Subject: Bench robot for hot melt glue

We rent assembly equipment to packaging and product firms, and we want to add a benchtop robot that lays hot melt glue, complete with its own melter and heated hose. We expect to take 300 sets a year. Our customers' operators are often untrained, and sets come back every few weeks, so it must survive misuse and clean up quickly. Price it in the middle of the market.

The nozzle must cover 300 x 300 mm, with 100 mm of height, at up to 500 mm/s in plan and 200 mm/s vertically. A path should repeat within 0.5 mm. The table carries 10 kg, and a part on its fixture can stand 100 mm tall. The head needs to take 3 kg beyond its own glue gun, hose drag included.

The melter holds 5 litres and runs at up to 200 °C. Beads are 1 to 2 mm wide. At most we use 6 kg an hour of glue of about 2 Pa·s. From cold it should be ready within 90 minutes, and nobody should be able to damage it by starting too early. Between hires we want to empty the tank and clean any filter without opening the cabinet.

We already stock the hoses: 1.5 m long, 40 mm across, 230 V, with 9/16-18 swivel nuts for a 37° flare. They must not bend tighter than a 200 mm radius.

Customers have ordinary 230 V, 10 A sockets and 6 bar air in 6 mm tube. Everything stands on one bench of 1.6 x 1.0 m, inside guards that we supply, so neither unit may be taller than 700 mm. Two people must be able to lift either unit: 40 kg at most.

One emergency stop must halt both movement and glue, and the head must not drop when power fails.

# The design

**A stiff hose decides the layout**

The hose is the awkward piece: 40 mm thick, and no tighter than R 200. I want its moving end to travel as little as possible. So the table makes the front-to-back move (Y), and a fixed bridge carries the head left and right (X) and up and down (Z). The gun then never moves in Y. A moving gantry would drag the hose over the whole 300 x 300 mm. A cantilever arm would open up one side, but a beam held at one end sags 16 times as far at its tip as the same beam, simply supported at both ends, sags in the middle.

The heaviest load case is the table: 10 kg of fixture and part, plus about 0.6 kg of saddle, at 500 mm/s. At 5 m/s² that takes 53 N.

Ball screws of 10 mm lead would have to turn at 3000 rpm for 500 mm/s, where a stepper has little torque left. A toothed belt on a 24-tooth, 3 mm pulley moves 72 mm a turn, so the motor runs at 417 rpm. From a 1.2 N m motor I count on 0.8 N m at that speed; over the 11.46 mm pitch radius that is 70 N. X moves slightly less mass and uses the same kit.

Each belt axis has two 12 mm rails, 64 mm apart, with one long block on each. The nozzle's field lies 48 mm in front of the saddle's middle, so a 10 kg load centred there tips the table with 98 N x 0.048 m = 4.7 N m. Shared by two blocks, that is small against their catalogue moment of about 36 N m each.

There are no encoders. A jammed axis loses steps, and may then run into its end at full speed. With hired machines I assume that happens. Two rubber buffers at each end meet the slide 1 mm past the stroke and absorb ½ x 10.6 kg x (0.5 m/s)² = 1.3 J.

Z gets a ball screw, because it must hold weight. The head weighs about 27 N, and 3 kg more makes 56 N. On a 10 mm lead that needs 0.09 N m; on the belt pulley it would need 0.65 N m. A spring-applied brake of 0.32 N m on the screw's lower end holds it whenever power is off. At 200 mm/s the screw turns at 1200 rpm, where 0.3 N m gives about 170 N.

**Getting 6 kg an hour through a 0.8 mm hole**

For 1 mm beads I choose a 0.8 mm nozzle. At 6 kg/h and 2 Pa·s, its 3.65 mm land alone takes 13 bar (8µLQ/πr⁴), and the whole path about 17. An air-pressurised tank on the customer's 6 bar would fall well short, so I use a gear pump.

It has two gears of module 1.5, 17 teeth, 12 mm wide: 2π x 1.5² x 17 x 12 = 2.9 cm³ a turn, or roughly 9 kg/h at 54 rpm before slip. It stands on the tank floor, where the glue heats it. At 34 bar, the most the return valve can be set to, pumping takes 1.6 N m; the gearmotor gives 11.

That surplus is dangerous in cold glue. The gear's key bears on about 1.2 x 7 mm, so 11 N m puts some 230 MPa on it. The pump is therefore locked out until the tank is within 10 K of its set heat and a further 30 minutes have passed.

The gun is a needle valve, opened by air and closed by a spring. A 20 mm piston gives 150 N at 5 bar, against 100 N of spring and 16 N of seal drag. Shut, the spring's 81 N faces at most 42 N of glue on the 4 mm stem and the same drag, which leaves 23 N on the seat. Two seals with a drain between them keep leaking glue away from the piston. The same spring sets the return valve: 81 N on a 6.3 mm seat is 26 bar.

**Keeping 200 °C in the tank**

Inside, the tank averages 187 x 211 mm, with 142 mm below the pump's plate. Less pump and fins, that is 5.3 litres. Milled from solid it would start as a 27 kg block and end at about 6 kg, so it is sand-cast in A356, with 6 mm walls and 1° of draft. Apart from the holes, only base, heater face, pump seats and rim are machined. PTFE lines the inside.

Two 700 W cartridges heat it. Tank and full charge take about 3.3 MJ to reach 200 °C, or 40 minutes. With hose, gun and pump the melter draws 1950 W, 8.5 A.

The gearmotor stands on four stainless spacers, 40 mm long, which together pass only 0.17 W/K. I estimate about 70 °C at the gearhead. At the gun, 3 mm of mica separates the heated block from its clamp.

**Making 300 sets**

Bed, beam, columns, side members, nose, Y cover and Z bed are 6063 extrusions, which bring ribs and screw ports with the section. On bed and beam, both rail seats are milled in one set-up, with a lip to place each rail. Fourteen dowels square the axes, so a repaired machine goes back together square; the second hole of each pair is a slot. Saddle, carriage and Z slider are milled from 6061 blocks.

The melter's cabinet is mostly laser-cut and bent steel, 1.5 and 1.9 mm. That is too thin to tap, so the panels carry clinch nuts. Pump plates are continuously cast iron, ground on both faces, because face clearance decides the slip; the gears are hobbed and hardened, then ground in the bore and on their faces. Motors, guides, screw, brake, controllers, heaters and electrical units are bought, except the motion board.

The Z unit's motor, switch, brake and air lines rise in the left column, pass through the beam's left end and reach it through a cable chain of R 38.

The Y axis is built on its bed, then bolted into the base. The left column follows, then the beam with its X axis, the right column, the Z unit and the valve. The tank goes onto its plinth complete with pump and motor, before the walls close round it. In service, two screws release the valve module. The filter comes out with its plug through a 40 mm hole in the cabinet's side, behind a silicone cover.

**Against the brief**

The model below doesn't have the covers for gun and outlet, the drain valve, the intake's well with its sloping floor, the push buttons' place outside the guards, an input for a guard switch, and hose and gun in the interlock yet; these six hold up its release.

- Field of 300 x 300 x 100 mm: met by the axes; the hose's room is judged with the bench below. Speeds and table load: met by calculation. Head load: met for drive, brake and guides (56 N, about 150 mm in front of the Z rails, puts 8.4 N m on two blocks). The valve's post leaves no thread free for an added tool, so the Z plate has four more: M4, 6 mm deep and 30 x 60 mm apart, above the valve and left of its air tube. They are blind, as a long screw would otherwise scrape the Z cover.
- Part height: met with a fixture plate up to 10 mm thick. The raised nozzle is 112 mm above the saddle.
- Repeat within 0.5 mm: to be tested. A full motor step is 0.36 mm.
- 5 litres: met. 200 °C, 1 to 2 mm beads and 6 kg/h: to be tested; pump, pressure and heat suffice on paper.
- Ready in 90 minutes: to be tested. 40 minutes plus the soak is 70, before losses.
- Early start: blocked by the interlock for the tank and pump, but missed for hose and gun. If their fuse has blown, the robot still runs, and bends a hose full of set glue. The alarm contacts of their two controllers must be wired in series with the tank's.
- Misuse: the buffers take a runaway axis. Whether nozzle, post and clamp survive being driven into a part, at Z's peak of 310 N, has to be worked out.
- Cleaning: missed. The filter is within reach, but glue at up to 34 bar can stand behind its plug once pump and gun are shut: its chamber needs a drain valve, worked from outside. A valve that bears 34 bar at 200 °C, its port in the manifold and a spout that keeps the glue off the user's hands have to be worked out. Emptying falls short, as the pump draws air once the glue sinks to the rim of its intake, 3 mm above the floor. Over some 33 000 mm² of open floor that leaves about 0.1 litre to wipe out, and more if the pump runs fast to the end. The intake must dip into a well, and the floor fall 1° towards it, which uses under 0.1 of the 0.3 litre in hand; how the intake gets down past the pump's pad has to be worked out with the casting.
- Sockets: met with one for each unit; on a single 10 A circuit the two together, at 2300 W, would leave no margin. Air and hose threads: met. The hose's electrical plug, sensor and gun wires must still be matched to your stock.
- Height: met, 603 and 634 mm. Mass: met on estimate, 62 kg together, split about evenly, so neither unit comes near 40.
- Stop: met by calculation. X and Y have no brakes, and with their drives cut at once they would coast until friction or the buffers stopped them. So one relay cuts glue valve and pump at once, but the drives only 0.5 s later, and the motors brake first: from 500 mm/s at 5 m/s² that takes 0.1 s and 25 mm. On the nose the button would be out of reach behind your guards, and a 300 mm fixture at the front end would hang only about 30 mm above it. It therefore has a yellow box of its own on a 2 m lead, which the model draws shorter. The box must be screwed to the outside of your guards, and these must let the lead through. The three push buttons are still on the nose, just as far out of reach, so a program could only be started with the guards open: they must move into the same box. Opening the guards stops nothing yet: they need a switch, and the safety relay an input for it. Head drop: met by the brake.
- Cost: not costed. Seven extrusion dies are a lot for 300 sets, unless other robot sizes share them. Quotes must settle the price before any die is ordered.

The bench's size is met, but only with the melter moved, and the hose's bend is to be tested. Side by side, as the assembly sets them, the units leave the hose room for only the right half of X. For the full stroke the melter is turned a quarter, outlet to the front, further left and back. At the far end the hose then needs a quarter turn of R 200 and 0.75 m of straight, about 1.1 m of its 1.37 m between cuffs. The slack at the near end must be tried with a real hose. This takes about 1.45 x 0.9 m, and a 300 mm fixture overhangs the nose by 55 mm. The melter's controls then face sideways, and the gun's connector, which otherwise rests on the melter, has to be tied to the hose.

Two more weak spots remain. The field is 34 mm right of the saddle's middle as well as 48 mm in front, so fixtures must be drilled to suit. The gun's hot block is only partly covered and relies on your guards, so protection against burns is missed. As these are opened to change parts, block and valve module need an insulated cover all round that comes off for service, and the heat of its outside must be measured. Its openings for hose, conduit, air tube, post and stroke knob have to be worked out, and a fixing that stays cool. The nozzle has to stay bare, so a hot-surface sign is etched into the block's front cover, beside it; the insulated cover must carry the same sign. Nipple and hose nut at the melter's outlet are bare and hot too, and need an insulating sleeve.

design.py (build123d, millimetres) builds the pieces and their assembly, and ends with product, the parts list, where each made piece names the folder of its shop programs. Its other words: bodies: what moves as one, the first standing still; joins: how the copies of a body hold; joints: a tree, each at 0 in the pose drawn; stops: copies that meet at the end of a range; loops: pins that close a linkage; couples: gears, screws, belts and cables; springs: their two ends; cables: drawn only; order: each copy with the way it comes from, and how far; show: about six seconds of the product at work; slings: cloth or cord fast to two bodies; carries: the load of its use; yearly: how many are made in a year; spec: the ratings, loads, sizes and flows of such a product; drives: what moves each axis; tools: tool points with their payload; unit: two parts of one bought reducer or screw. Part 1 of 6:

FILE: design.py
"""Benchtop hot melt dispensing robot: a three-axis bridge robot, a 5 litre gear pump melter, and the heated hose and needle valve between them."""

import functools
import math
from typing import NamedTuple

from build123d import *


# ---------------------------------------------------------------- stock and screws
SHEET, THICK_SHEET, PLATE, THICK_PLATE = 1.52, 1.9, 3.04, 6.35
PITCH = {3: 0.5, 4: 0.7, 5: 0.8, 6: 1, 8: 1.25, 10: 1.5, 12: 1.75, 16: 2}
CLEAR = {3: 3.4, 4: 4.5, 5: 5.5, 6: 6.6, 8: 9}
HEAD = {"Cap": {3: 5.5, 4: 7, 5: 8.5, 6: 10, 8: 13}, "Button": {3: 5.7, 4: 7.6}, "Earthing": {3: 6, 4: 8}, "Sunk": {3: 6.72, 4: 8.96, 5: 11.2, 6: 13.44}}  # an earthing screw has a captive toothed washer
STANDARD = {"Cap": "ISO4762", "Button": "ISO7380", "Sunk": "ISO10642"}
UP, DOWN, RIGHT, LEFT, BACK, FRONT = (0, 0, 1), (0, 0, -1), (1, 0, 0), (-1, 0, 0), (0, 1, 0), (0, -1, 0)
SIDES = (-1, 1)
CORD, RING_SEAT = 1.5, 1.15  # O-rings: cord, and depth of a face seat
CLINCH, CLINCH_SHANK = {3: (4.2, 6.3, 1.5), 4: (5.4, 7.9, 2)}, 0.9  # self-clinching nuts: hole, body and height
STUD_D, STUD_L, LINER_STUD_L, STANDOFF_L = 4, 8, 35, 10  # self-clinching studs and standoffs
M4_WASHER, LUG_T = (9, 4.3, 0.8), 1  # ISO 7089; earth lugs
PIN_D, PIN_L, PIN_OUT, PIN_FIT = 4, 12, 5, 0.02  # ISO 2338 dowels, tight in one piece and sliding in the other
PIN_SLOT = 6  # the second dowel of a pair stands in a slot that points at the first
TUBE_D = 6  # air tube
COAT_ROOM = 0.5  # a control's cut-out is this much over its standard size before it is powder-coated


class Screws(NamedTuple):
    """A pattern of screws. seats: where each enters the outer face; grip: from there to the thread; sink: depth of a counterbore."""
    head: str
    d: int
    length: int
    way: tuple
    seats: list
    grip: float
    sink: float = 0

    @property
    def name(self):
        return f"{self.head} screw M{self.d}x{self.length}"

    def moved(self, place):
        return self._replace(way=turn(place, self.way), seats=[spot(place, p) for p in self.seats])

    def only(self, test):
        return self._replace(seats=[p for p in self.seats if test(*p)])


class Pins(NamedTuple):
    """A pattern of dowels. seats: on the joint's face; way: out of the piece that holds them."""
    way: tuple
    seats: list

    moved, only = Screws.moved, Screws.only


class Stud(NamedTuple):
    """A clinch stud. at: its place in its unit, on the face that it stands out of; t: the panel's thickness."""
    panel: str
    unit: Location
    at: Location
    t: float

    @property
    def place(self):
        return self.unit * self.at


def spot(place, p):
    return tuple(round(v, 4) + 0 for v in (place * Pos(*p)).position)


def turn(place, way):
    return tuple(round(v, 6) + 0 for v in (place * Pos(*way)).position - place.position)


def facing(at, way):
    return Plane(origin=at, z_dir=way).location


def ahead(p, way, by):
    return tuple(a + b * by for a, b in zip(p, way))


def back(way):
    return tuple(0 - v for v in way)


def grid(xs, ys, zs):
    return [(x, y, z) for x in xs for y in ys for z in zs]


def pair(half, middle=0):
    return middle - half, middle + half


# ---------------------------------------------------------------- robot base: x = 0 on its centre line, y = 0 at its nose
FOOT_H, FOOT_D, FOOT_SEAT = 16, 30, 6
BASE_X, BASE_Z, DECK_Z = 230, FOOT_H + SHEET, 140
FRONT_Y, REAR_Y = 52, 542
APRON_Y, APRON_Z, CHIN_Z, NOSE_Z, FRONT_WALL = 22, 56, 74, 97, 3
SLOPE_RUN = DECK_Z - NOSE_Z
SLOPE = Plane(origin=(0, 0, NOSE_Z), x_dir=RIGHT, z_dir=(0, -1, 1)).location
SLOPE_MID = 29
FRONT_PORTS = [(47, 135), (6, 86), (27, 23)]
CHEEK_Y = 84
SIDE_WEB, SEAM_X, LEDGE_X, LEDGE_T = 8, 203, 191, 5
LEDGE_Z = DECK_Z - PLATE
BAR_YS, BAR_W, BAR_H = (102, 442), 20, 30  # cross bars
KEYPAD_X, KEYPAD_W, KEYPAD_H, KEYPAD_WINDOW = -90, 157, 50, (138, 36)
BUTTON_XS, BUTTON_HOLE = (46, 86, 178), 19
STOP_AT, STOP_LEAD_AT, STOP_LEAD_D, STOP_HOLE = (110, -200, 45), (110, APRON_Y, 40), 5, 16  # top of the stop button's box, and where its lead enters the apron
DSUB_AT, DSUB_WINDOW, WINDOW_R = (-146, APRON_Y, 36), (20, 11), 2.8
ROCKER_AT, ROCKER_WINDOW = (151, APRON_Y, 42), (28, 22)
INLET_AT, INLET_WINDOW = (150, REAR_Y + SHEET, 85), (27, 31)
FAN_AT, FAN_SIDE, FAN_DEEP = (-130, REAR_Y, 92), 60, 15
LINK_AT, LINK_HOLE, LINK_DEEP, LINK_PLUG_L = (60, REAR_Y + SHEET, 62), 16, 14, 48  # M12 socket for the cable to the melter
REGULATOR_AT, REGULATOR_NOSE, AIR_HOLE = (-190, REAR_Y + SHEET, 76), 14, 12  # origin on the filter-regulator's outlet
SUPPLY_AT, BOARD_AT, RELAY_AT = (122, 385, BASE_Z), (15, 190, FOOT_H + STANDOFF_L), (140, 205, BASE_Z)
DRIVER_ATS = grid([-140], (190, 316, 442), [BASE_Z])  # Y, X and Z
BOARD_W, BOARD_D, BOARD_T, BOARD_HOLES = 120, 90, 1.6, grid(pair(55), pair(40), [0])
BOARD_PORTS = {"supply": (38, 36), "stop": (19, 36), "solenoid": (3, 36), "fan": (-12, 36), "y home": (-30, 36), "y driver": (-51, -19), "x driver": (-51, 0), "z driver": (-51, 19), "x home": (51, 17), "z home": (51, 1), "serial": (-36, -36), "keypad": (-18, -36), "button 1": (0, -36), "button 2": (14, -36), "melter": (31, -36), "brake": (51, -15)}

# ---------------------------------------------------------------- belt axis, for X and Y: y along the travel, z = 0 on the bed's floor
TRAVEL, X_POSE, Y_POSE = 300, 87, 150
Y_MID, Y_FLOOR, BEAM_FLOOR, BEAM_Z = 293, 114, 461, 453
Y_AXIS = Pos(0, Y_MID, Y_FLOOR)
X_AXIS = Plane(origin=(0, BEAM_FLOOR, BEAM_Z), x_dir=DOWN, z_dir=FRONT).location
Y_SLIDE, X_SLIDE = Y_AXIS * Pos(0, Y_POSE, 0), X_AXIS * Pos(0, X_POSE, 0)
FLOOR_T, RAIL_X, RIB_H = 6, 32, 17
RIB_TOP, RIB_LIP, SEAT_W, SEAT_HALF = 19, 2.5, 20, 195  # ribs as extruded; a milled seat with a lip places each rail
RAIL_W, RAIL_H, RAIL_PITCH, RAIL_L = 12, 8, 25, 375  # MGN12
BLOCK_W, BLOCK_L, BLOCK_TOP, BLOCK_HOLES, BLOCK_TAP = 27, 45.4, 13, 20, 3.5  # MGN12H
SLIDE_Z, SLIDE_T = RIB_H + BLOCK_TOP, 8
MOTOR_Y, IDLER_Y = 201, -213
NEMA_SIDE, NEMA_HOLES, NEMA_PILOT, NEMA_FLANGE, NEMA_SHAFT, NEMA_REACH = 56.4, 47.14, 38.1, 5, 8, 21  # NEMA 23
PULLEY_TEETH, BELT_PITCH, PULLEY_D, PULLEY_RIM = 24, 3, 22.16, 28  # HTD 3M
BELT_W, BELT_T, BELT_Z = 15, 1.3, 15
JAW_L, JAW_Z = 28, 1
IDLER_BOSS, IDLER_GAP, TENSIONER_T, TENSIONER_HALF, TENSIONER_END = 7, 4, 5, 10, -172.5
SENSOR_Y, SENSOR_H, FLAG_Z, FLAG_TIP = 174, 12, 6, 29
WIRE_HOLE, WIRE_HOLE_D = (-6.5, 126, 0), 10
# Two buffers meet each slide end-on, 1 mm past each end of its stroke. They take 1.3 J in 5.5 mm; nothing else is met within 7 mm, and the blocks stay on their rails.
BUFFER_D, BUFFER_H, BUFFER_STUD, BUFFER_X, BUFFER_Z = 15, 15, 8, 20, 32
SHORT_POST, LONG_POST, Z_POST, POST_STUD = 16, 24, 20, 6
BED_X, BED_WALL, BED_LEDGE = 62, 4, 76
COVER_X, COVER_Z, COVER_LIP, COVER_PORT = 61, 57, 40, (57, 50)
SADDLE_X, SADDLE_L, EAR_T, EAR_Z = 74, 92, 8, 61
END_BLOCK_T, IDLER_ROOM = 10, (20, 3)  # width and depth of the groove that clears the idler over the tensioner's whole travel
Y_COVER_YS = (FRONT_Y - Y_MID + PLATE, REAR_Y - Y_MID - PLATE)
Y_ENDS = [Y_AXIS * Pos(0, Y_COVER_YS[0], 0), Y_AXIS * Pos(0, Y_COVER_YS[1], 0) * Rot(0, 0, 180)]
END_BUFFERS = grid(pair(BUFFER_X), [END_BLOCK_T], [BUFFER_Z])
COLUMN_BUFFERS = {s: [spot(X_AXIS, p) for p in grid(pair(BUFFER_X), [s * BASE_X], [BUFFER_Z])] for s in SIDES}

# ---------------------------------------------------------------- bridge
COLUMN_W, COLUMN_YS, COLUMN_TOP, COLUMN_WALL, COLUMN_WEB_Y, COLUMN_ROWS = 25, (420, 530), 508, 5, 475, (45, 118)
BEAM_HALF, BEAM_WALL, BEAM_PORT, BEAM_GUTTER, X_COVER_HALF = 51, 5, (41, -57), 4, 42
BEAM_TOP = BEAM_Z + BEAM_HALF
CARRIAGE_L, CARRIAGE_HALF, ARM_T, Z_BED_Y = 96, 56, 10.5, 408
WAY_Y, WAY_ZS, WAY_D, BEAM_EXIT = 495, (82, BEAM_Z), 28, (-164, 485, BEAM_TOP)  # cable ways
CHAIN_Y, CHAIN_W, CHAIN_H, CHAIN_INSIDE, CHAIN_R, CHAIN_PITCH, CHAIN_LINKS = 450, 35, 20, (25, 15), 38, 24, 18
CHAIN_X, ANCHOR_L, BRACKET_L, BRACKET_T = -118, 18, 28, 2  # the first pin; how far each end bracket reaches past its pin, and its foot
CHAIN_PIN_D, CHAIN_PLAY, CHAIN_LAP, CHAIN_NOTCH, CHAIN_WINDOW = 4, 0.25, 5, 14, 7
CHAIN_FOLD, CHAIN_LYING = 40, 7  # degrees from straight to a link's stop; links that never leave the beam
CHAIN_LOW = BEAM_TOP + CHAIN_H / 2
CHAIN_HIGH = CHAIN_LOW + 2 * CHAIN_R

# ---------------------------------------------------------------- Z unit: x = 0 on its centre line
Z_UNIT = Pos(X_POSE, 0, 0)
Z_RANGE = (-35, 65)
Z_HALF, Z_DEEP, Z_WALL, Z_BACK = 50, 67, 3, 6
Z_FLOOR = Z_BED_Y - Z_BACK
Z_SEAT_HALF, Z_SEAT_DEEP = 32.5, 1.5  # the floor is milled for the rails, which lie against the seat's edges
Z_TOP, Z_BOTTOM = 602 - THICK_PLATE, 298 + THICK_PLATE
Z_COVER_HALF, Z_COVER_Y, Z_BOX_HALF, Z_BOX_Z = 41.5, 328, 40, 532
Z_RAIL_X, Z_RAIL_L, Z_RAIL_MID, SCREW_Y = 26.5, 175, 404.5, 372
SCREW_D, SCREW_LEAD, SCREW_END, NUT_D, NUT_CIRCLE = 12, 10, 322, 24, 32  # SFU1210
SLIDER_ZS, SLIDER_Y, EAR_YS, EAR_XS, EAR_TOP = (376, 412), 357, (320, 339), (43, 52), 502
SLIDER_MID = sum(SLIDER_ZS) / 2
BEARING_ZS, BEARING_SEAT, Z_MOTOR_ZS = (493, 510), 496, (545, 553)
COUPLING_ZS, LOCK_NUT_Z, BEARING_NIP = (519, 544), 514.5, 0.1
Z_TOP_BUFFERS, Z_LOW_BUFFERS = grid(pair(20), [368], [BEARING_ZS[0]]), grid(pair(33), [378], [Z_BOTTOM])  # the slider meets them first, with 6 mm to spare
LEAD_X, LEAD_NOTCH = -6, (10, 6)  # way of the home switch's and the brake's leads
Z_WAYS = [(0, Z_BED_Y, 580), (LEAD_X, Z_BED_Y, 538.5)]  # motor, switch and brake leads
# The brake's springs hold the screw with 0.32 N m whenever its 24 V is off; head and 3 kg load turn it with 0.09 N m.
BRAKE_D, BRAKE_H, BRAKE_CIRCLE, BRAKE_HUB, BRAKE_DISC = 39, 14, 33, (12, 4), (28, 9, 12)  # hub: diameter and foot; disc: diameter and faces
SCREW_TAIL, TAIL_D, TAIL_FLAT = 309, 8, 3.5  # the screw's lower end
Z_SENSOR = Plane(origin=(5, Z_FLOOR, 482), x_dir=RIGHT, z_dir=FRONT).location
Z_RAILS = [Plane(origin=(x, Z_FLOOR, Z_RAIL_MID), x_dir=RIGHT, z_dir=FRONT).location for x in pair(Z_RAIL_X)]
Z_PLATE_HALF, Z_PLATE_ZS, Z_PLATE_T, Z_PLATE_EDGE, Z_PLATE_ROWS = 54, (274, 506), 10, 0.5, (385, 421, 457, 493)
Z_PLATE_Y = EAR_YS[0] - Z_PLATE_T
SOLENOID_AT, SOLENOID_IN, SOLENOID_OUT = (15, Z_BED_Y + Z_DEEP - Z_BACK, 567), (14, -10, 23), (26, -10, -6)  # and the mouths of its fittings
TUBE_CLIP_AT, TUBE_CLIP_OUT, TUBE_CLIP_L = (Z_HALF, 355, SOLENOID_AT[2] + SOLENOID_OUT[2]), 10, 10

# ---------------------------------------------------------------- valve: origin on the needle's axis, under the module
VALVE_X, VALVE_Y, VALVE_Z = 34, 245, 270  # the nozzle's 300 x 300 field lies 34 to the right of the saddle's middle and 48 before it; a fixture is drilled to suit
VALVE = Z_UNIT * Pos(VALVE_X, VALVE_Y, VALVE_Z)
MODULE_HALF, MODULE_H, CYLINDER_TOP, BOSS_TOP, SLEEVE_TOP, KNOB_Z = 15, 45, 65, 72, 91, 116
BOSS_D, SLEEVE_D, SLEEVE_COLLAR, SLEEVE_FLATS, SLEEVE_FLAT_L = 21, 13, (15, 5), 13, 4
PILOT_H, PILOT_PLAY, SEAT_PILOT = 3.5, 0.04, 9  # spigots centre cylinder and seat on the module's bore
PILOT_TOP = MODULE_H + PILOT_H
SEAT_T, SEAT_END, NOZZLE_TIP = 10, -25, -48
NEEDLE_D, NEEDLE_LIFT, PISTON_D, PISTON_ZS, CONE_Z, CHAMBER_D, THROAT_D = 4, 2, 20, (49.5, 55.5), -20, 7, 6
STEM_R, NEEDLE_TIP, NEEDLE_TOP, NEEDLE_THREAD_Z = NEEDLE_D / 2 - 0.02, 0.75, PISTON_ZS[1] + 1, PISTON_ZS[0] + 1.2
BORE_TOP, PISTON_GROOVE = 60, 17.4  # the piston's ring is squeezed by 13 %
CUP_D, CUP_H, CUP_GROOVE = 8, 3, 3.5
BUSH_D, BUSH_MOUTH, BUSH_ZS, DRAIN_ZS, BUSH_RING_ZS = 10, 11, (27, 39), (28.5, 31), (32.3, 34.3)
SPRING_FREE, SPRING_FITTED = 36.5, 28
LIFT_LIMIT = 2.5  # with the knob backed off, the piston stops on the spring sleeve's nose
SLEEVE_NOSE = PISTON_ZS[1] + LIFT_LIMIT
GLUE_Z, AIR_Y, AIR_Z, AIR_X, RISER_X = 14, 7, 34, -21, -3.8
HEATED_XS, HEATED_YS, HEATED_ZS = (-53, -MODULE_HALF), (-16, 26), (-1, 69)
CONDUIT_AT = (HEATED_XS[0], -8, 44)
HEATER_AT, PROBE_AT, GUN_CUT_OUT_AT = grid([-36.5], [-4], (33, 48, 59))
POST_D, POST_Z, CLAMP_TOP, FIX_Y = 14, 81.5, 94, -8
POST_FOOT, POST_BOSS = (22, 60, 8), (36, 14)  # width, height and thickness; height and thickness of the raised middle
POST_PLAY, POST_PRESS = 0.04, 0.03  # in the clamp and in the foot
CLAMP_Z, CLAMP_REAR, CLAMP_NOTCH = HEATED_ZS[1] + PLATE, 14, (11.5, 0.5)
AIR_TUBE_TOP, AIR_WASHER_T, AIR_STUD, AIR_TAP = 140, 1, 9.5, 11
AIR_TUBE_L = AIR_TUBE_TOP - HEATED_ZS[1] - 2 * AIR_WASHER_T
WASHER_T, NIPPLE_HEX, HOSE_THREAD, HOSE_PITCH, HOSE_BORE, HOSE_D = 1.5, 19, 14.29, 1.411, 7, 40  # 9/16-18 UNF with a 37 degree flare
HOSE_NUT_ZS, HOSE_STEM_D, HOSE_STEM_END, CUFF_D, CUFF_L = (11, 27), 12, 48, 38, 47.5
CUFFS = ((30.5, 0), (35.5, 7))  # at the gun and at the melter: where the cuff begins, and its slant as the hose's loop lifts it
GUN_PORT = VALVE * Plane(origin=(HEATED_XS[0], 0, GLUE_Z), x_dir=UP, z_dir=LEFT).location

# ---------------------------------------------------------------- melter: origin on the bench, under the shell's front left corner
MELTER = Pos(-620, 36, 0)
MELTER_W, MELTER_D, MELTER_FOOT, PLINTH_TOP, MELTER_TOP, PLINTH_OVER = 360, 290, 10, 145, 393, 2
SHELL_W, TOWER_X, TOP_SEAM, LIP = 276, 280, 281, 16
WALL_TOP = MELTER_TOP - SHEET
PANEL_Y = -PLINTH_OVER
CONTROLLER_ATS, CONTROLLER_WINDOW = grid([320], [0], (334, 269, 204)), 45  # tank, hose, gun; 1/16 DIN
BREAKER_AT, BREAKER_WINDOW, TWIN_AT, TWIN_HOLE = (140, PANEL_Y, 78), (34, 36), (219, PANEL_Y, 74), 22
SPEED_AT, SPEED_WINDOW = (308, PANEL_Y, 79), (53, 81)
SOCKET_AT, SOCKET_HOLE = (-PLINTH_OVER, 40, 81), 20
MELTER_INLET_AT, *FUSE_ATS = grid((120, 165, 190), [MELTER_D + PLINTH_OVER], [100])  # inlet, pump fuse, hose and gun fuse
FUSE_HOLE, FUSE_DEEP = 12, 34  # 5 x 20 panel holders
MELTER_LINK_AT = (30, MELTER_D + PLINTH_OVER, 60)
LID_XS, LID_YS, LID_ZS, STAR_AT = (17, 251), (16, 150), (397, 422), (42, 83)
HINGE_AT, HINGE_L, HINGE_FOOT, LID_OPEN = (246.5, 83, 401), 50, (-13.5, -1.5), 96  # two hinges lie within the lid; their feet show under its edge
HINGE_YS, HINGE_PIN, KNUCKLE_D, KNUCKLE_L, HINGE_TAP = pair(38.5, HINGE_AT[1]), 3, 5.5, 20, 7
LEAF_HOLES = grid([-6.5], pair(16), [LID_ZS[1] - SHEET - HINGE_AT[2]])  # from the middle of a hinge's pin
HINGES = [Pos(HINGE_AT[0], y, HINGE_AT[2]) for y in HINGE_YS]
LID_PADS = [(34, LID_YS[0] + 4), (224.5, LID_YS[0] + 4), (34, LID_YS[1] - 7.5)]
LINER_XS, LINER_YS, LINER_Z, LINER_T = (48, 226), (30, 134), MELTER_TOP + 0.5, 0.76
LINER_ATS = grid(pair(47, sum(LINER_XS) / 2), [sum(LINER_YS) / 2], [LINER_Z])
NECK_XS, NECK_YS, NECK_W, NECK_H = (33, 249), (19, 155.5), 8, 14  # the seal between tank and top, outside and free
BLANKET_T, SKIRT_T, SERVICE_HOLE = 12, 6, 40
STRAP_AT, STRAP_W, STRAP_T, STRAP_ZS = (144, 141), 12, 1, (MELTER_TOP, LID_ZS[1] - SHEET)
HOOD_XS, HOOD_YS, HOOD_TOP, HOOD_R, HOOD_FOOT = (25, 165), (165, 275), 634, 18, 14
HOOD_MID = sum(HOOD_YS) / 2
SLOT_L, SLOT_H, SLOT_PITCH, SLOT_ROWS, SLOT_Z, SLOT_SPREAD = 31, 3, 7, 25, 425, 34.5
LOUVRE_L, LOUVRE_W, LOUVRE_H, LOUVRE_ATS = 60, 10, 4, [(y, 230 + 14 * k) for y in (95, 195) for k in range(10)]
TANK_AT, TANK_SIZE, TANK_WALL, TANK_DRAFT, CAST_R, PAD_W = (137, 135), (196, 220), 6, 1, 2.5, 56  # 5 litres
TANK_Z, TANK_FLOOR, PAD_Z, RIM_ZS, RIM_SIZE, STEP_Y = 200, 226, 229, (350, 378), (226, 250), 146
FIXTURE_HOLES = grid(pair(80, TANK_AT[0]), pair(119.5, TANK_AT[1]), [RIM_ZS[0]])  # in the rim, for the bolts that hold the casting on the mill
HEATER_X, HEATER_YS, HEATER_Z, HEATER_D, HEATER_L = 41, (68, 150), 213, 16, 150
TANK_PROBE_Y, CUT_OUT_YS, HEATER_FACE_Z = 110, (186, 216), 224
MANIFOLD_XS, MANIFOLD_YS, MANIFOLD_Z, PORT_Z = (24, 144), (50, 214), 168, 184
OUTLET_AT, OUTLET_HALF, OUTLET_DEEP, OUTLET_ROOM = (0, 74, 189), 14, 125, 3
RETURN_Y, RETURN_X, POPPET_X, POPPET_BORE, POPPET_SEAT, RETURN_TAP = 124, 76, 79, 10, 6.3, 17.5
POPPET_MOUTH, POPPET_MOUTH_X = 11.5, MANIFOLD_XS[0] + RETURN_TAP + 2.5 * PITCH[16]  # on the floor of the pressure screw's core hole
RELIEF_X, PASSAGE_X, FILTER_END, FILTER_BORE, FILTER_L, FILTER_STUD = 92, 129, 114, 13, 87, 8
MOTOR_AT, SHAFT_OFFSET, SPACER_H, MOTOR_PLATE_T, GEARHEAD_H = (95, 214), 18, 40, 10, 72  # 90 mm gearhead
PUMP_AT = (MOTOR_AT[0], MOTOR_AT[1] - SHAFT_OFFSET, PAD_Z)
PUMP = MELTER * Pos(*PUMP_AT)
MODULE, TEETH, BACKLASH, PUMP_D, PUMP_ZS, PUMP_SHAFT, PUMP_PORT = 1.5, 17, 0.1, 76, (0, 10, 22, 36), 10, 10
CENTRES = MODULE * TEETH
PUMP_X, STAY_X, DOWEL_R = CENTRES / 2, 44, 30
INTAKE_W, INTAKE_H, RELIEF_W, RELIEF_YS, RELIEF_DEEP = 14, 5, 6, (2.1, 9), 1
DELIVERY = (PUMP_AT[0] + PUMP_X, PUMP_AT[1] - PUMP_PORT)
STEP_Z = RIM_ZS[1] - MOTOR_PLATE_T
SHAFT_TOP, HUB_ZS, KEY_ZS = 152, ((127, 150), (160, 183)), ((11, 21), (129, 149))
HUB_D, HUB_HOLE, HUB_SCREW_ZS, TENON, OUTPUT_D, OUTPUT_KEY = 34, 36, (139, 172), (8, 4), 15, (5, 9.8)
GEARHEAD_Z = RIM_ZS[1] + SPACER_H
MOTOR_LEAD_D, MOTOR_LEAD_Y, LEAD_SLEEVE_D = 6, 269.5, 6.8
GRIP_Y, GRIP_Z, GRIP_DEEP = 51.5, 80, 7  # the cord grip in the gearmotor's terminal box
SLEEVED_WAY = grid([MOTOR_AT[0]], [MOTOR_LEAD_Y], (335, 405)) + grid([MOTOR_AT[0]], [MOTOR_AT[1] + GRIP_Y], (485, GEARHEAD_Z + GRIP_Z + GRIP_DEEP))
GUARD_HALF, GUARD_YS, GUARD_H = 90, (150, 174), 78
PAN_Z = MELTER_FOOT + THICK_SHEET
SINK_AT, SINK_H, CONTACTOR_AT, STRIP_AT = (265, 235, PAN_Z), 30, (60, 205, PAN_Z), (190, 150, PAN_Z)
TIMER_AT, LINK_RELAY_AT = (28, 110, PAN_Z), (21, 205, PAN_Z)
SSR_ATS = [(x, SINK_AT[1], PAN_Z + SINK_H) for x in (215, 265, 315)]
PLINTH_WAYS = [(22, 256, 28), (MOTOR_AT[0], 266, 12), (320, 170, 40)]  # x, y and diameter
TANK_PORT = MELTER * Plane(origin=OUTLET_AT, x_dir=UP, z_dir=LEFT).location
CONNECTOR_RISE = 2 / 17  # it lies on its flange and its coupling ring
CONNECTOR = Pos(-247, 140, MELTER_TOP) * Rot(0, math.degrees(math.atan(CONNECTOR_RISE)) - 90, 0) * Pos(16 - 47 * CONNECTOR_RISE, 0, 0)

# ---------------------------------------------------------------- screw patterns, each in the frame of its unit
BAR_Z = Y_FLOOR - FLOOR_T - BAR_H / 2
BAR_SCREWS = {s: Screws("Sunk", 5, 20, (-s, 0, 0), grid([s * BASE_X], BAR_YS, pair(7.5, BAR_Z)), SIDE_WEB) for s in SIDES}
CHEEK_SCREWS = {s: Screws("Earthing", 4, 10, (-s, 0, 0), [(s * (BASE_X + THICK_SHEET), y, z) for y, z in FRONT_PORTS + [(70, 40), (70, 120)]], THICK_SHEET) for s in SIDES}
DECK_SCREWS = Screws("Sunk", 3, 8, DOWN, grid(pair(197) + pair(69), (70, 297, 524), [DECK_Z]), PLATE)
BOTTOM_SCREWS = Screws("Button", 4, 8, UP, grid(pair(205), (180, 415), [FOOT_H]), SHEET)
FOOT_SCREWS = Screws("Cap", 6, 16, UP, grid(pair(205), (85, 510), [FOOT_H - FOOT_SEAT]), FOOT_SEAT + SHEET)
REAR_SCREWS = Screws("Button", 4, 10, FRONT, grid(pair(BASE_X - SIDE_WEB / 2), [REAR_Y + SHEET], (40, 118)), SHEET)
BED_SCREWS = Screws("Cap", 5, 16, DOWN, grid(pair(48), BAR_YS, [Y_FLOOR]), FLOOR_T)
KEYPAD_SCREWS = Screws("Button", 3, 6, DOWN, grid(pair(74, KEYPAD_X), pair(20, SLOPE_MID), [3]), 3).moved(SLOPE)
DSUB_SCREWS = Screws("Button", 3, 6, BACK, grid(pair(12.5, DSUB_AT[0]), [APRON_Y - 1], [DSUB_AT[2]]), 1)  # DE-9
INLET_SCREWS = Screws("Button", 3, 8, DOWN, grid(pair(18), [0], [3]), 3)  # IEC 60320 C14
INLET, MELTER_INLET = [Plane(origin=p, x_dir=LEFT, z_dir=BACK).location for p in (INLET_AT, MELTER_INLET_AT)]
FAN_SCREWS = Screws("Button", 4, 10, FRONT, grid(pair(25, FAN_AT[0]), [REAR_Y + SHEET], pair(25, FAN_AT[2])), SHEET)
REGULATOR_SCREWS = Screws("Button", 4, 8, BACK, grid(pair(14, REGULATOR_AT[0]), [REAR_Y], [REGULATOR_AT[2] + 8]), SHEET)
SUPPLY_SCREWS = Screws("Button", 4, 5, UP, grid(pair(25, SUPPLY_AT[0]), pair(75, SUPPLY_AT[1]), [FOOT_H - M4_WASHER[2]]), SHEET + M4_WASHER[2])  # the supply takes 3 mm of screw at most
DRIVER_SCREWS = Screws("Button", 3, 6, DOWN, [(x, y + k, z + 3) for x, y, z in DRIVER_ATS for k in pair(56)], 3)
RELAY_SCREWS = Screws("Button", 3, 6, DOWN, grid([RELAY_AT[0]], pair(36, RELAY_AT[1]), [BASE_Z + 3]), 3)
BOARD_SCREWS = Screws("Button", 3, 6, DOWN, [(x, y, BOARD_T) for x, y, _ in BOARD_HOLES], BOARD_T).moved(Pos(*BOARD_AT))
EARTH_SCREW, GUN_EARTH_SCREW = Screws("Button", 4, 8, DOWN, [(0, 0, LUG_T)], LUG_T), Screws("Button", 3, 6, DOWN, [(0, 0, LUG_T)], LUG_T)
BOTTOM_EARTH, PAN_EARTH = Pos(150, 520, BASE_Z), Pos(150, 255, PAN_Z)
REAR_EARTH, PLINTH_EARTH = [Plane(origin=p, x_dir=LEFT, z_dir=FRONT).location for p in ((110, REAR_Y, 60), (75, MELTER_D + PLINTH_OVER - THICK_SHEET, 100))]
FRAME_EARTH = Plane(origin=(BASE_X - SIDE_WEB, COLUMN_WEB_Y, 82), x_dir=BACK, z_dir=LEFT).location
TANK_EARTH = Plane(origin=(HEATER_X, 132, HEATER_Z), x_dir=DOWN, z_dir=LEFT).location
GUN_EARTH = Plane(origin=(-31.5, HEATER_AT[1], 41), x_dir=UP, z_dir=FRONT).location

RAIL_HOLES = [RAIL_PITCH * k for k in range(1, RAIL_L // RAIL_PITCH // 2 + 1, 2)]
RAIL_SCREWS = Screws("Cap", 3, 10, DOWN, grid(pair(RAIL_X), [s * y for s in SIDES for y in RAIL_HOLES], [RIB_H + RAIL_H]), RAIL_H, 4.5)
BLOCK_SCREWS = Screws("Cap", 3, 8, DOWN, grid(pair(BLOCK_HOLES / 2, -RAIL_X) + pair(BLOCK_HOLES / 2, RAIL_X), pair(BLOCK_HOLES / 2), [SLIDE_Z + SLIDE_T]), SLIDE_T, 3)
MOTOR_SCREWS = Screws("Cap", 4, 10, UP, grid(pair(NEMA_HOLES / 2), pair(NEMA_HOLES / 2, MOTOR_Y), [-FLOOR_T - NEMA_FLANGE]), NEMA_FLANGE)
TENSIONER_SCREWS = Screws("Cap", 4, 10, DOWN, grid([0], (-192, -180), [TENSIONER_T]), TENSIONER_T)
IDLER_SCREW = Screws("Cap", 5, 20, DOWN, [(0, IDLER_Y, IDLER_BOSS + 10 + IDLER_GAP)], 10 + IDLER_GAP)
JAW_SCREWS = Screws("Cap", 3, 10, DOWN, grid([6], pair(4.5), [SLIDE_Z + SLIDE_T]), SLIDE_T, 3.2)
BELT_SCREWS = Screws("Button", 3, 10, LEFT, grid([PULLEY_D / 2 + BELT_T + PLATE], pair(3 * BELT_PITCH), pair(9.5, BELT_Z)), BELT_T + PLATE)
FLAG_SCREWS = Screws("Button", 3, 6, RIGHT, grid([-SHEET / 2], pair(5), [BELT_Z]), SHEET)
SENSOR_SCREWS = Screws("Button", 3, 8, DOWN, grid([-6.5], (-17, -6), [3]), 3)
SENSOR = Pos(0, SENSOR_Y, 0)
END_BLOCK_SCREWS = Screws("Cap", 4, 25, DOWN, grid(pair(RAIL_X), [END_BLOCK_T / 2], [COVER_LIP - 1]), COVER_LIP - 1 - RIB_TOP, 4.5)
END_PLATE_SCREWS = Screws("Button", 4, 10, BACK, grid(pair(47), [-PLATE], [33.5]), PLATE)
COVER_SCREWS = Screws("Button", 3, 8, BACK, grid(pair(COVER_PORT[0]), [-PLATE], [COVER_PORT[1]]), PLATE)

COLUMN_SCREWS = {s: Screws("Cap", 6, 12, (-s, 0, 0), grid([s * (BASE_X + COLUMN_WALL)], (445, 505), COLUMN_ROWS), COLUMN_WALL) for s in SIDES}
BEAM_SCREWS = {s: Screws("Cap", 6, 16, (0, -s, 0), [(k * x, s * (BASE_X + COLUMN_WALL), z) for k in SIDES for x, z in ((RAIL_X, RIB_H / 2), BEAM_PORT)], COLUMN_WALL).moved(X_AXIS) for s in SIDES}
CAP_SCREWS = Screws("Sunk", 3, 8, DOWN, grid(pair(4.5), [0], [PLATE]), PLATE)
COLUMN_CAPS = [Pos(s * (BASE_X + COLUMN_W / 2), COLUMN_WEB_Y, z) * Rot(flip, 0, 0) for s in SIDES for z, flip in ((COLUMN_TOP - PLATE, 0), (BASE_Z + PLATE, 180))]
X_COVER_SCREWS = Screws("Button", 4, 8, BACK, grid(pair(247), [COLUMN_YS[0] - PLATE], pair(14, BEAM_Z)), PLATE)
BEAM_COVER_SCREWS = Screws("Button", 3, 6, FRONT, grid((-190, 0, 190), [COLUMN_YS[1] + SHEET], pair(43, BEAM_Z)), SHEET)
CHAIN_SCREWS = Screws("Button", 3, 6, DOWN, grid([CHAIN_X - ANCHOR_L + 6], pair(4.5, CHAIN_Y), [BEAM_TOP + BRACKET_T]), BRACKET_T)
CHAIN_END_SCREWS = Screws("Button", 3, 8, LEFT, grid([Z_BOX_HALF + BRACKET_T], pair(8, CHAIN_Y), [CHAIN_HIGH - 16]), BRACKET_T)

Z_BED_SCREWS = Screws("Sunk", 5, 20, BACK, grid(pair(39), [Z_FLOOR - Z_SEAT_DEEP], pair(CARRIAGE_HALF - ARM_T / 2, BEAM_Z)), Z_BACK + Z_SEAT_DEEP)
Z_RAIL_SCREWS = Screws("Cap", 3, 8, BACK, grid(pair(Z_RAIL_X), [Z_FLOOR - RAIL_H], [Z_RAIL_MID + RAIL_PITCH * k for k in (-3, -2, 1, 3)]), RAIL_H, 4.5)
SLIDER_SCREWS = Screws("Cap", 3, 35, BACK, grid(pair(BLOCK_HOLES / 2, -Z_RAIL_X) + pair(BLOCK_HOLES / 2, Z_RAIL_X), [SLIDER_Y], pair(BLOCK_HOLES / 2, SLIDER_MID)), Z_FLOOR - BLOCK_TOP - SLIDER_Y)
NUT_HOLES = pair(round(NUT_CIRCLE / 2 * math.cos(math.pi / 4), 2))
NUT_SCREWS = Screws("Cap", 4, 16, UP, grid(NUT_HOLES, [SCREW_Y + y for y in NUT_HOLES], [SLIDER_ZS[0] - 10]), 10)
BEARING_SCREWS = Screws("Sunk", 5, 16, FRONT, grid(pair(20), [Z_BED_Y], [sum(BEARING_ZS) / 2]), Z_BACK)
RETAINER_SCREWS = Screws("Button", 3, 8, DOWN, grid(pair(12), pair(12, SCREW_Y), [BEARING_ZS[1] + PLATE]), PLATE)
MOTOR_PLATE_SCREWS = Screws("Sunk", 4, 12, FRONT, grid(pair(14), [Z_BED_Y], [sum(Z_MOTOR_ZS) / 2]), Z_BACK)
Z_MOTOR_SCREWS = Screws("Cap", 4, 12, DOWN, grid(pair(NEMA_HOLES / 2), pair(NEMA_HOLES / 2, SCREW_Y), [Z_MOTOR_ZS[1] + NEMA_FLANGE]), NEMA_FLANGE)
Z_FLAG_SCREWS = Screws("Button", 3, 6, DOWN, grid((22, 30), [383], [SLIDER_ZS[1] + SHEET]), SHEET)
TOP_CAP_SCREWS = Screws("Sunk", 3, 12, DOWN, grid(pair(35), (Z_BED_Y - Z_BACK / 2, Z_BED_Y + Z_DEEP - Z_BACK / 2), [Z_TOP + THICK_PLATE]), THICK_PLATE)
BOTTOM_CAP_SCREWS = Screws("Sunk", 3, 12, UP, grid(pair(35), [Z_BED_Y - Z_BACK / 2], [Z_BOTTOM - THICK_PLATE]), THICK_PLATE)
BRAKE_SCREWS = Screws("Sunk", 3, 12, UP, [spot(Rot(0, 0, a), (0, BRAKE_CIRCLE / 2, -THICK_PLATE)) for a in (60, 180, 300)], THICK_PLATE)
BRAKE = Pos(0, SCREW_Y, Z_BOTTOM)
BOX_FLOOR_SCREWS = Screws("Sunk", 3, 8, UP, grid(pair(35), [Z_BED_Y + Z_DEEP - Z_BACK / 2], [Z_BOX_Z - PLATE]), PLATE)
Z_COVER_SCREWS = Screws("Button", 3, 8, BACK, grid(pair(15), [Z_COVER_Y - PLATE], (Z_BOTTOM - THICK_PLATE / 2, Z_TOP + THICK_PLATE / 2)), PLATE)
SOLENOID_SCREWS = Screws("Button", 3, 10, FRONT, grid(pair(9, SOLENOID_AT[0]), [Z_BED_Y + Z_DEEP], [SOLENOID_AT[2] + 5]), Z_BACK)
TUBE_CLIP_SCREW = Screws("Button", 3, 6, LEFT, [(3, 0, -10)], 3)
Z_PLATE_SCREWS = Screws("Cap", 4, 12, BACK, grid(pair(sum(EAR_XS) / 2), [Z_PLATE_Y], Z_PLATE_ROWS), Z_PLATE_T, 4.5)
POST_AT = (0, Z_PLATE_Y, VALVE_Z + POST_Z)
POST = Plane(origin=POST_AT, x_dir=RIGHT, z_dir=FRONT).location
POST_SCREWS = Screws("Cap", 4, 12, DOWN, grid([0], pair(23), [POST_FOOT[2]]), POST_FOOT[2], 4.5)

CORNERS = pair(11)
CYLINDER_SCREWS = Screws("Cap", 3, 25, DOWN, grid(CORNERS, CORNERS, [CYLINDER_TOP]), CYLINDER_TOP - MODULE_H)
SEAT_SCREWS = Screws("Cap", 3, 16, UP, grid(CORNERS, CORNERS, [-SEAT_T]), SEAT_T)
MODULE_SCREWS = Screws("Cap", 4, 40, LEFT, grid([MODULE_HALF], pair(9), [GLUE_Z]), 2 * MODULE_HALF)
CLAMP_SCREWS = Screws("Cap", 4, 25, DOWN, [(-47.5, 8, CLAMP_TOP), (-20.5, -9, CLAMP_TOP)], CLAMP_TOP - HEATED_ZS[1], 7)
BLOCK_COVER_SCREW = Screws("Button", 4, 8, BACK, [(-22, HEATED_YS[0] - SHEET, 35)], SHEET)
FIX_SCREWS = [Screws("Cap", 5, 20, DOWN, [(-VALVE_X, FIX_Y, POST_Z + POST_D / 2 + 20)], 0), Screws("Cap", 5, 25, RIGHT, [(-VALVE_X - POST_D / 2 - 25, FIX_Y, POST_Z)], 0)]

PAN_SCREWS = {s: Screws("Button", 4, 8, (-s, 0, 0), grid([MELTER_W / 2 + s * (MELTER_W / 2 + PLINTH_OVER)], (30, 145, 260), [MELTER_FOOT + 11]), THICK_SHEET) for s in SIDES}
MELTER_FOOT_SCREWS = Screws("Button", 4, 8, UP, grid((30, 330), (30, MELTER_D - 16), [MELTER_FOOT - 4]), 4)
WALL_SCREWS = Screws("Earthing", 3, 6, UP, grid((45, 235, 300, 340), (10, MELTER_D - 10), [PLINTH_TOP - THICK_SHEET]), THICK_SHEET)
WALL_YS, WALL_ZS, CAP_Z = (10, MELTER_D - 10), (175, 313, 355), MELTER_TOP - 10
SERVICE_SCREWS = Screws("Earthing", 3, 6, RIGHT, grid([0], WALL_YS, WALL_ZS[:2]), SHEET)
PARTITION_SCREWS = Screws("Earthing", 3, 6, LEFT, grid([SHELL_W], WALL_YS, WALL_ZS), SHEET)
LOUVRE_SCREWS = Screws("Earthing", 3, 6, LEFT, grid([MELTER_W], WALL_YS, WALL_ZS[:2]), SHEET)
TOP_SCREWS = Screws("Earthing", 3, 8, RIGHT, grid([-SHEET], WALL_YS, [CAP_Z]), 2 * SHEET)
TOWER_CAP_SCREWS = Screws("Earthing", 3, 8, LEFT, grid([MELTER_W + SHEET], WALL_YS, [CAP_Z]), 2 * SHEET)
TOP_REAR_SCREWS = Screws("Button", 3, 6, FRONT, grid((250, 300), [MELTER_D + SHEET], [CAP_Z]), SHEET)
HOOD_SCREWS = Screws("Earthing", 3, 6, DOWN, grid((HOOD_XS[0] - 8.5, HOOD_XS[1] + 8.5), pair(35, HOOD_MID), [MELTER_TOP + SHEET]), SHEET)
HOOD_END_SCREWS = {s: Screws("Earthing", 3, 6, (-s, 0, 0), grid([x], pair(45, HOOD_MID), (408, 603)), SHEET) for s, x in zip(SIDES, HOOD_XS)}
HINGE_THREADS = Screws("Button", 3, 6, UP, grid([-9.5], pair(8), [WALL_TOP - HINGE_AT[2]]), SHEET)
HINGE_SCREWS = HINGE_THREADS._replace(seats=[p for at in HINGES for p in HINGE_THREADS.moved(at).seats])
STAR_SCREW = Screws("Cap", 6, 12, UP, [(*STAR_AT, LID_ZS[1] - SHEET)], SHEET)
BREAKER_SCREWS = Screws("Button", 3, 8, BACK, grid([BREAKER_AT[0]], [PANEL_Y], pair(31, BREAKER_AT[2])), THICK_SHEET)
SPEED_SCREWS = Screws("Button", 3, 10, BACK, grid([SPEED_AT[0]], [PANEL_Y - 4], pair(45, SPEED_AT[2])), 4)
SINK_SCREWS = Screws("Button", 4, 10, UP, grid(pair(45, SINK_AT[0]), pair(31, SINK_AT[1]), [MELTER_FOOT]), THICK_SHEET)
SSR_SCREWS = Screws("Button", 4, 8, DOWN, [(x, y + k, z + 3) for x, y, z in SSR_ATS for k in pair(23.8)], 3)
CONTACTOR_SCREWS = Screws("Button", 4, 8, DOWN, grid([CONTACTOR_AT[0]], pair(40, CONTACTOR_AT[1]), [PAN_Z + 4]), 4)
TIMER_SCREWS = Screws("Button", 4, 8, DOWN, [(x, y + k, z + 4) for x, y, z in (TIMER_AT, LINK_RELAY_AT) for k in pair(31)], 4)
STRIP_SCREWS = Screws("Button", 4, 8, DOWN, grid(pair(80, STRIP_AT[0]), [STRIP_AT[1]], [PAN_Z + 4]), 4)
TANK_SCREWS = Screws("Cap", 6, 70, UP, grid((50, 224), (38, 232), [PLINTH_TOP - THICK_SHEET]), TANK_Z - PLINTH_TOP + THICK_SHEET)
MANIFOLD_SCREWS = Screws("Cap", 6, 45, UP, grid((50, 112), (98, 205), [MANIFOLD_Z]), TANK_Z - MANIFOLD_Z)
HEATER_SCREWS = Screws("Button", 4, 8, RIGHT, [(HEATER_X - 1.5, y + 16, HEATER_Z) for y in HEATER_YS], 1.5)
PUMP_SCREWS = Screws("Cap", 6, 45, DOWN, grid(pair(21, PUMP_X), pair(21), [PUMP_ZS[3]]), PUMP_ZS[3])
PUMP_PLATE_SCREWS = Screws("Sunk", 6, 20, DOWN, grid(pair(104, TANK_AT[0]), (160, 235), [RIM_ZS[1]]), MOTOR_PLATE_T)
STAY_SCREW = Screws("Sunk", 6, 20, DOWN, [(PUMP_AT[0] + STAY_X, PUMP_AT[1], RIM_ZS[1])], MOTOR_PLATE_T)
GEARMOTOR_SCREWS = Screws("Cap", 8, 120, DOWN, grid(pair(36.77, MOTOR_AT[0]), pair(36.77, MOTOR_AT[1]), [GEARHEAD_Z + GEARHEAD_H]), GEARHEAD_H + SPACER_H)  # 104 bolt circle
GUARD_SCREWS = Screws("Button", 4, 8, UP, grid(pair(60, TANK_AT[0]), [164], [STEP_Z - SHEET]), SHEET)

# Dowels square the axes: Y bed to cross bars, columns to side members, beam to columns, Z bed to carriage
BED_PINS = Pins(UP, grid(pair(19.5), BAR_YS, [Y_FLOOR - FLOOR_T]))
COLUMN_PINS = {s: Pins((s, 0, 0), grid([s * BASE_X], [COLUMN_WEB_Y - 15], COLUMN_ROWS)) for s in SIDES}
BEAM_PINS = {s: Pins((0, s, 0), grid(pair(44), [s * BASE_X], [(BEAM_GUTTER - FLOOR_T) / 2])).moved(X_AXIS) for s in SIDES}
Z_BED_PINS = Pins(FRONT, grid([0], [Z_BED_Y], pair(CARRIAGE_HALF - ARM_T / 2, BEAM_Z)))

SHELL_XS, TOWER_XS = (SHEET, SHELL_W - SHEET), (TOWER_X, MELTER_W - SHEET)


def into_wall(xs, rear):
    """The screws of the panels that meet one of the four walls."""
    patterns = (WALL_SCREWS, SERVICE_SCREWS, PARTITION_SCREWS, LOUVRE_SCREWS, TOP_SCREWS, TOWER_CAP_SCREWS, TOP_REAR_SCREWS)
    return [screws.only(lambda x, y, z: (y > MELTER_D / 2) == rear and xs[0] - 3.5 < x < xs[1] + 3.5) for screws in patterns]


# Sheet is too thin to tap. Each panel: its place, its thickness, and the patterns that go into its clinch nuts.
CLINCHED = {
    "Bottom panel-1": (Pos(), SHEET, [DRIVER_SCREWS, RELAY_SCREWS]),
    "Pan-1": (MELTER, THICK_SHEET, [*PAN_SCREWS.values(), MELTER_FOOT_SCREWS, CONTACTOR_SCREWS, TIMER_SCREWS, STRIP_SCREWS]),
    "Front wall-1": (MELTER, SHEET, into_wall(SHELL_XS, False)),
    "Rear wall-1": (MELTER, SHEET, into_wall(SHELL_XS, True)),
    "Tower front-1": (MELTER, SHEET, into_wall(TOWER_XS, False)),
    "Tower rear-1": (MELTER, SHEET, into_wall(TOWER_XS, True)),
    "Shell top-1": (MELTER, SHEET, [HOOD_SCREWS]),
    "Hood end-1": (MELTER, SHEET, [screws.only(lambda x, y, z: y < HOOD_MID) for screws in HOOD_END_SCREWS.values()]),
    "Hood end-2": (MELTER, SHEET, [screws.only(lambda x, y, z: y > HOOD_MID) for screws in HOOD_END_SCREWS.values()]),
}

# Each panel that carries or faces mains parts has a stud for an earth wire; a lug points along its stud's y
EARTH_STUDS = {
    "bottom": Stud("Bottom panel-1", Pos(), BOTTOM_EARTH, SHEET),
    "rear": Stud("Rear panel-1", Pos(), REAR_EARTH, SHEET),
    "nose": Stud("Front panel-1", Pos(), Pos(110, 42, BASE_Z + FRONT_WALL), FRONT_WALL),
    "pan": Stud("Pan-1", MELTER, PAN_EARTH, THICK_SHEET),
    "plinth": Stud("Plinth-1", MELTER, PLINTH_EARTH, THICK_SHEET),
    "tank bay": Stud("Plinth-1", MELTER, Pos(14, 228, PLINTH_TOP) * Rot(0, 0, 180), THICK_SHEET),
    "tower bay": Stud("Plinth-1", MELTER, Pos(320, 50, PLINTH_TOP) * Rot(0, 0, 180), THICK_SHEET),
    "service": Stud("Service panel-1", MELTER, Plane(origin=(SHEET, 235, 250), x_dir=FRONT, z_dir=RIGHT).location, SHEET),
    "top": Stud("Shell top-1", MELTER, Pos(12, 230, WALL_TOP) * Rot(180, 0, 0), SHEET),
    "tower": Stud("Tower front-1", MELTER, Pos(320, WALL_YS[0], PLINTH_TOP + SHEET), SHEET),
}
STRAP_STUDS = [Stud(panel, MELTER, facing((*STRAP_AT, z), way), SHEET) for panel, z, way in zip(("Shell top-1", "Lid-1"), STRAP_ZS, (UP, DOWN))]
STUDS = {
    "Clinch stud": [*EARTH_STUDS.values(), *STRAP_STUDS], "Liner stud": [Stud("Lid-1", MELTER, facing((x, y, STRAP_ZS[1]), DOWN), SHEET) for x, y, _ in LINER_ATS],
    "Hinge stud": [Stud("Lid-1", MELTER, at * facing(p, DOWN), SHEET) for at in HINGES for p in LEAF_HOLES]}


# ---------------------------------------------------------------- features
class Bore(NamedTuple):
    """A line of a piece's hole table. kind: drill, flat (flat-bottomed), ream, tap or sink."""
    kind: str
    at: tuple
    way: tuple
    d: float
    depth: float
    pitch: float = 0


HOLE_TABLE = []
CUT = Mode.SUBTRACT
FROM_BASE = (Align.CENTER, Align.CENTER, Align.MIN)


def piece(make):
    """Builds a piece once, and keeps its hole table with it."""
    @functools.cache
    @functools.wraps(make)
    def built(*sizes):
        HOLE_TABLE.clear()
        part = make(*sizes)
        part.holes = list(HOLE_TABLE)
        return part
    return built


def outline(corners, *voids):
    """A face from corners (u, v) or (u, v, radius), less the voids."""
    with BuildSketch() as sketch:
        for k, points in enumerate((corners, *voids)):
            Polygon(*[p[:2] for p in points], align=None, mode=CUT if k else Mode.ADD)
        rounded = [p for points in (corners, *voids) for p in points if len(p) > 2 and p[2]]
        for r in {p[2] for p in rounded}:
            fillet([v for v in sketch.vertices() if any(p[2] == r and math.dist(p[:2], (v.X, v.Y)) < 1e-4 for p in rounded)], r)
    return sketch.sketch


def oblong(us, vs, r=0):
    return [(us[0], vs[0], r), (us[1], vs[0], r), (us[1], vs[1], r), (us[0], vs[1], r)]


def symmetric(half):
    return half + [(-p[0], *p[1:]) for p in reversed(half)]


def hexagon(flats):
    return [(flats / math.sqrt(3) * math.cos(k * math.pi / 3), flats / math.sqrt(3) * math.sin(k * math.pi / 3)) for k in range(6)]


def prism(axis, faces, span, mode=Mode.ADD):
    """Extrudes along an axis from span[0] to span[1]; the face lies in (y, z), (x, z) or (x, y)."""
    plane, way = {"x": (Plane.YZ, RIGHT), "y": (Plane.XZ, BACK), "z": (Plane.XY, UP)}[axis]
    faces = outline(faces) if isinstance(faces, list) else faces
    extrude(Pos(*ahead((0, 0, 0), way, min(span))) * plane.location * faces, abs(span[1] - span[0]), dir=way, mode=mode)


def block(xs, ys, zs, mode=Mode.ADD):
    with Locations((sum(xs) / 2, sum(ys) / 2, sum(zs) / 2)):
        Box(*(abs(b - a) for a, b in (xs, ys, zs)), mode=mode)


def blocks(middles, size, mode=Mode.ADD):
    with Locations(*middles):
        Box(*size, mode=mode)


def rods(starts, way, d, length, mode=Mode.ADD):
    with Locations(*[facing(p, way) for p in starts]):
        Cylinder(d / 2, length, align=FROM_BASE, mode=mode)


def turned(profile, mode=Mode.ADD):
    """Revolves corners (radius, z) about the z axis."""
    revolve(Plane.XZ * outline(profile), Axis.Z, mode=mode)


def slots(places, length, width):
    with BuildSketch() as sketch:
        with Locations(*places):
            SlotOverall(length, width)
    return sketch.sketch


def drill(starts, way, d, depth, kind="drill", pitch=0):
    if starts:
        rods(starts, way, d, depth, CUT)
        HOLE_TABLE.extend(Bore(kind, tuple(p), tuple(way), d, depth, pitch) for p in starts)


def countersink(starts, way, d, angle=90):
    depth = d / 2 / math.tan(math.radians(angle / 2))
    with Locations(*[facing(p, way) for p in starts]):
        Cone(d / 2, 0, depth, align=FROM_BASE, mode=CUT)
    HOLE_TABLE.extend(Bore("sink", tuple(p), tuple(way), d, depth) for p in starts)


def tap(starts, way, d, depth, pitch=0, through=False, core_depth=0):
    """A thread at its major diameter; a blind one has its core hole 2.5 pitches deeper."""
    pitch = pitch or PITCH[d]
    drill(starts, way, round(d - pitch + 0.01, 1), depth if through else core_depth or depth + math.ceil(5 * pitch) / 2, "flat" if core_depth else "drill")
    drill(starts, way, d, depth, "tap", pitch)


def pass_holes(screws):
    """Clearance holes for a pattern, with their counterbores or countersinks."""
    drill(screws.seats, screws.way, CLEAR[screws.d], screws.grip)
    if screws.sink:
        drill(screws.seats, screws.way, HEAD["Cap"][screws.d] + (0.5 if screws.d == 3 else 1), screws.sink, "flat")
    if screws.head == "Sunk":
        countersink(screws.seats, screws.way, HEAD["Sunk"][screws.d])


def tap_holes(screws, wall=0):
    """Threads for a pattern: through a wall, or blind and two pitches past the tip."""
    depth = wall or math.ceil(2 * (screws.length + screws.sink - screws.grip + 2 * PITCH[screws.d])) / 2
    tap([ahead(p, screws.way, screws.grip) for p in screws.seats], screws.way, screws.d, depth, through=bool(wall))


def far_holes(screws, d, wall):
    """Holes in the sheet behind the one that a pattern's heads bear on."""
    drill([ahead(p, screws.way, screws.grip) for p in screws.seats], screws.way, d, wall)


def pin_seats(pins, wall=0):
    """The tight holes of a pattern of dowels: through a wall, or blind."""
    drill(pins.seats, back(pins.way), PIN_D - PIN_FIT, wall or PIN_L - PIN_OUT + 1.5, "ream")


def pin_slots(pins):
    """The slots of a pattern of dowels: its second half, each paired with one of the first."""
    half = len(pins.seats) // 2
    return [Plane(origin=b, x_dir=Vector(a) - b, z_dir=pins.way) * slots([(0, 0)], PIN_SLOT, PIN_D + PIN_FIT).face() for a, b in zip(pins.seats, pins.seats[half:])]


def pin_holes(pins, wall):
    """What slides over a pattern of dowels: a round hole and a slot for each pair."""
    drill(pins.seats[:len(pins.seats) // 2], pins.way, PIN_D + PIN_FIT, wall, "ream")
    for slot in pin_slots(pins):
        extrude(slot, wall, dir=pins.way, mode=CUT)


def clinch_holes(sheet, here=Pos()):
    """Holes for a panel's clinch nuts and studs."""
    if sheet in CLINCHED:
        _, t, patterns = CLINCHED[sheet]
        for screws in patterns:
            far_holes(screws.moved(here), CLINCH[screws.d][0], t)
    for stud in (stud for studs in STUDS.values() for stud in studs if stud.panel == sheet):
        drill([spot(stud.at, (0, 0, -stud.t))], turn(stud.at, UP), STUD_D, stud.t)


def threads_for(screws, depth):
    """The threads of a bought unit that a pattern goes into."""
    return [thread(False, screws.d, PITCH[screws.d], ahead(p, screws.way, screws.grip), ahead(p, screws.way, screws.grip + depth)) for p in screws.seats]


def thread(male, d, pitch, start, end):
    start, end = [p if isinstance(p, tuple) else (0, 0, p) for p in (start, end)]
    return {"male": male, "d": d, "pitch": pitch, "from": start, "to": end}


def tray(plane, us, vs, t, lips, shut=False):
    """Sheet with its outer face on the plane and lips (left, right, low, high) bent up at a radius of t. At shut corners one lip laps the other, with a hairline gap."""
    outer = 2 * t
    flat_u = [u + s * outer * bool(h) for u, s, h in zip(us, (1, -1), lips[:2])]
    flat_v = [v + s * outer * bool(h) for v, s, h in zip(vs, (1, -1), lips[2:])]
    extrude(plane * outline(oblong(flat_u, flat_v)), t, dir=plane.z_dir)
    for k, height in enumerate(lips):
        if not height:
            continue
        out = (plane.x_dir, plane.y_dir)[k // 2] * SIDES[k % 2]
        along, edge = (plane.y_dir, plane.x_dir)[k // 2], (*us, *vs)[k] * SIDES[k % 2]
        span, whole, others = ((flat_v, vs, lips[2:]), (flat_u, us, lips[:2]))[k // 2]
        gap = (t + 0.2) * (k < 2)
        wide = [w + s * gap * bool(h) for w, s, h in zip(whole, (1, -1), others)]
        bend = [(-outer - 1, 0), (0, 0, outer), (0, height), (-t, height), (-t, t, t), (-outer - 1, t)]
        for section, (start, end) in [(bend, span)] + [(oblong((-t, 0), (outer, height)), wide)] * shut:
            side = Plane(origin=plane.origin + out * edge + along * start, x_dir=out, z_dir=out.cross(plane.z_dir))
            extrude(side * outline(section), end - start, dir=along)


def window(at, size, deep, r=0):
    """An opening through a wall that faces front or back."""
    prism("y", oblong(pair(size[0] / 2, at[0]), pair(size[1] / 2, at[2]), r), pair(deep, at[1]), CUT)


# ---------------------------------------------------------------- robot base
def front_face():
    return [(APRON_Y, BASE_Z, 1), (APRON_Y, APRON_Z, 3), (0, CHIN_Z, 5), (0, NOSE_Z, 5), (SLOPE_RUN, DECK_Z, 5)]


def front_section():
    """The nose's extrusion, with three screw ports along its inside."""
    w, skew = FRONT_WALL, FRONT_WALL * math.sqrt(2)
    inside = [(FRONT_Y, 130), (42, 130), (42, NOSE_Z + 42 - skew), (w, NOSE_Z + w - skew), (w, 91), (10.5, 91), (10.5, 81), (w, 81), (w, CHIN_Z + 1.4), (APRON_Y + w, APRON_Z + 1.4), (APRON_Y + w, 28), (32, 28), (32, BASE_Z + w), (FRONT_Y, BASE_Z + w), (FRONT_Y, BASE_Z)]
    return outline(front_face() + [(FRONT_Y, DECK_Z)] + inside)


def keypad_window():
    return outline(oblong(pair(KEYPAD_WINDOW[0] / 2, KEYPAD_X), pair(KEYPAD_WINDOW[1] / 2, SLOPE_MID), 3.5))
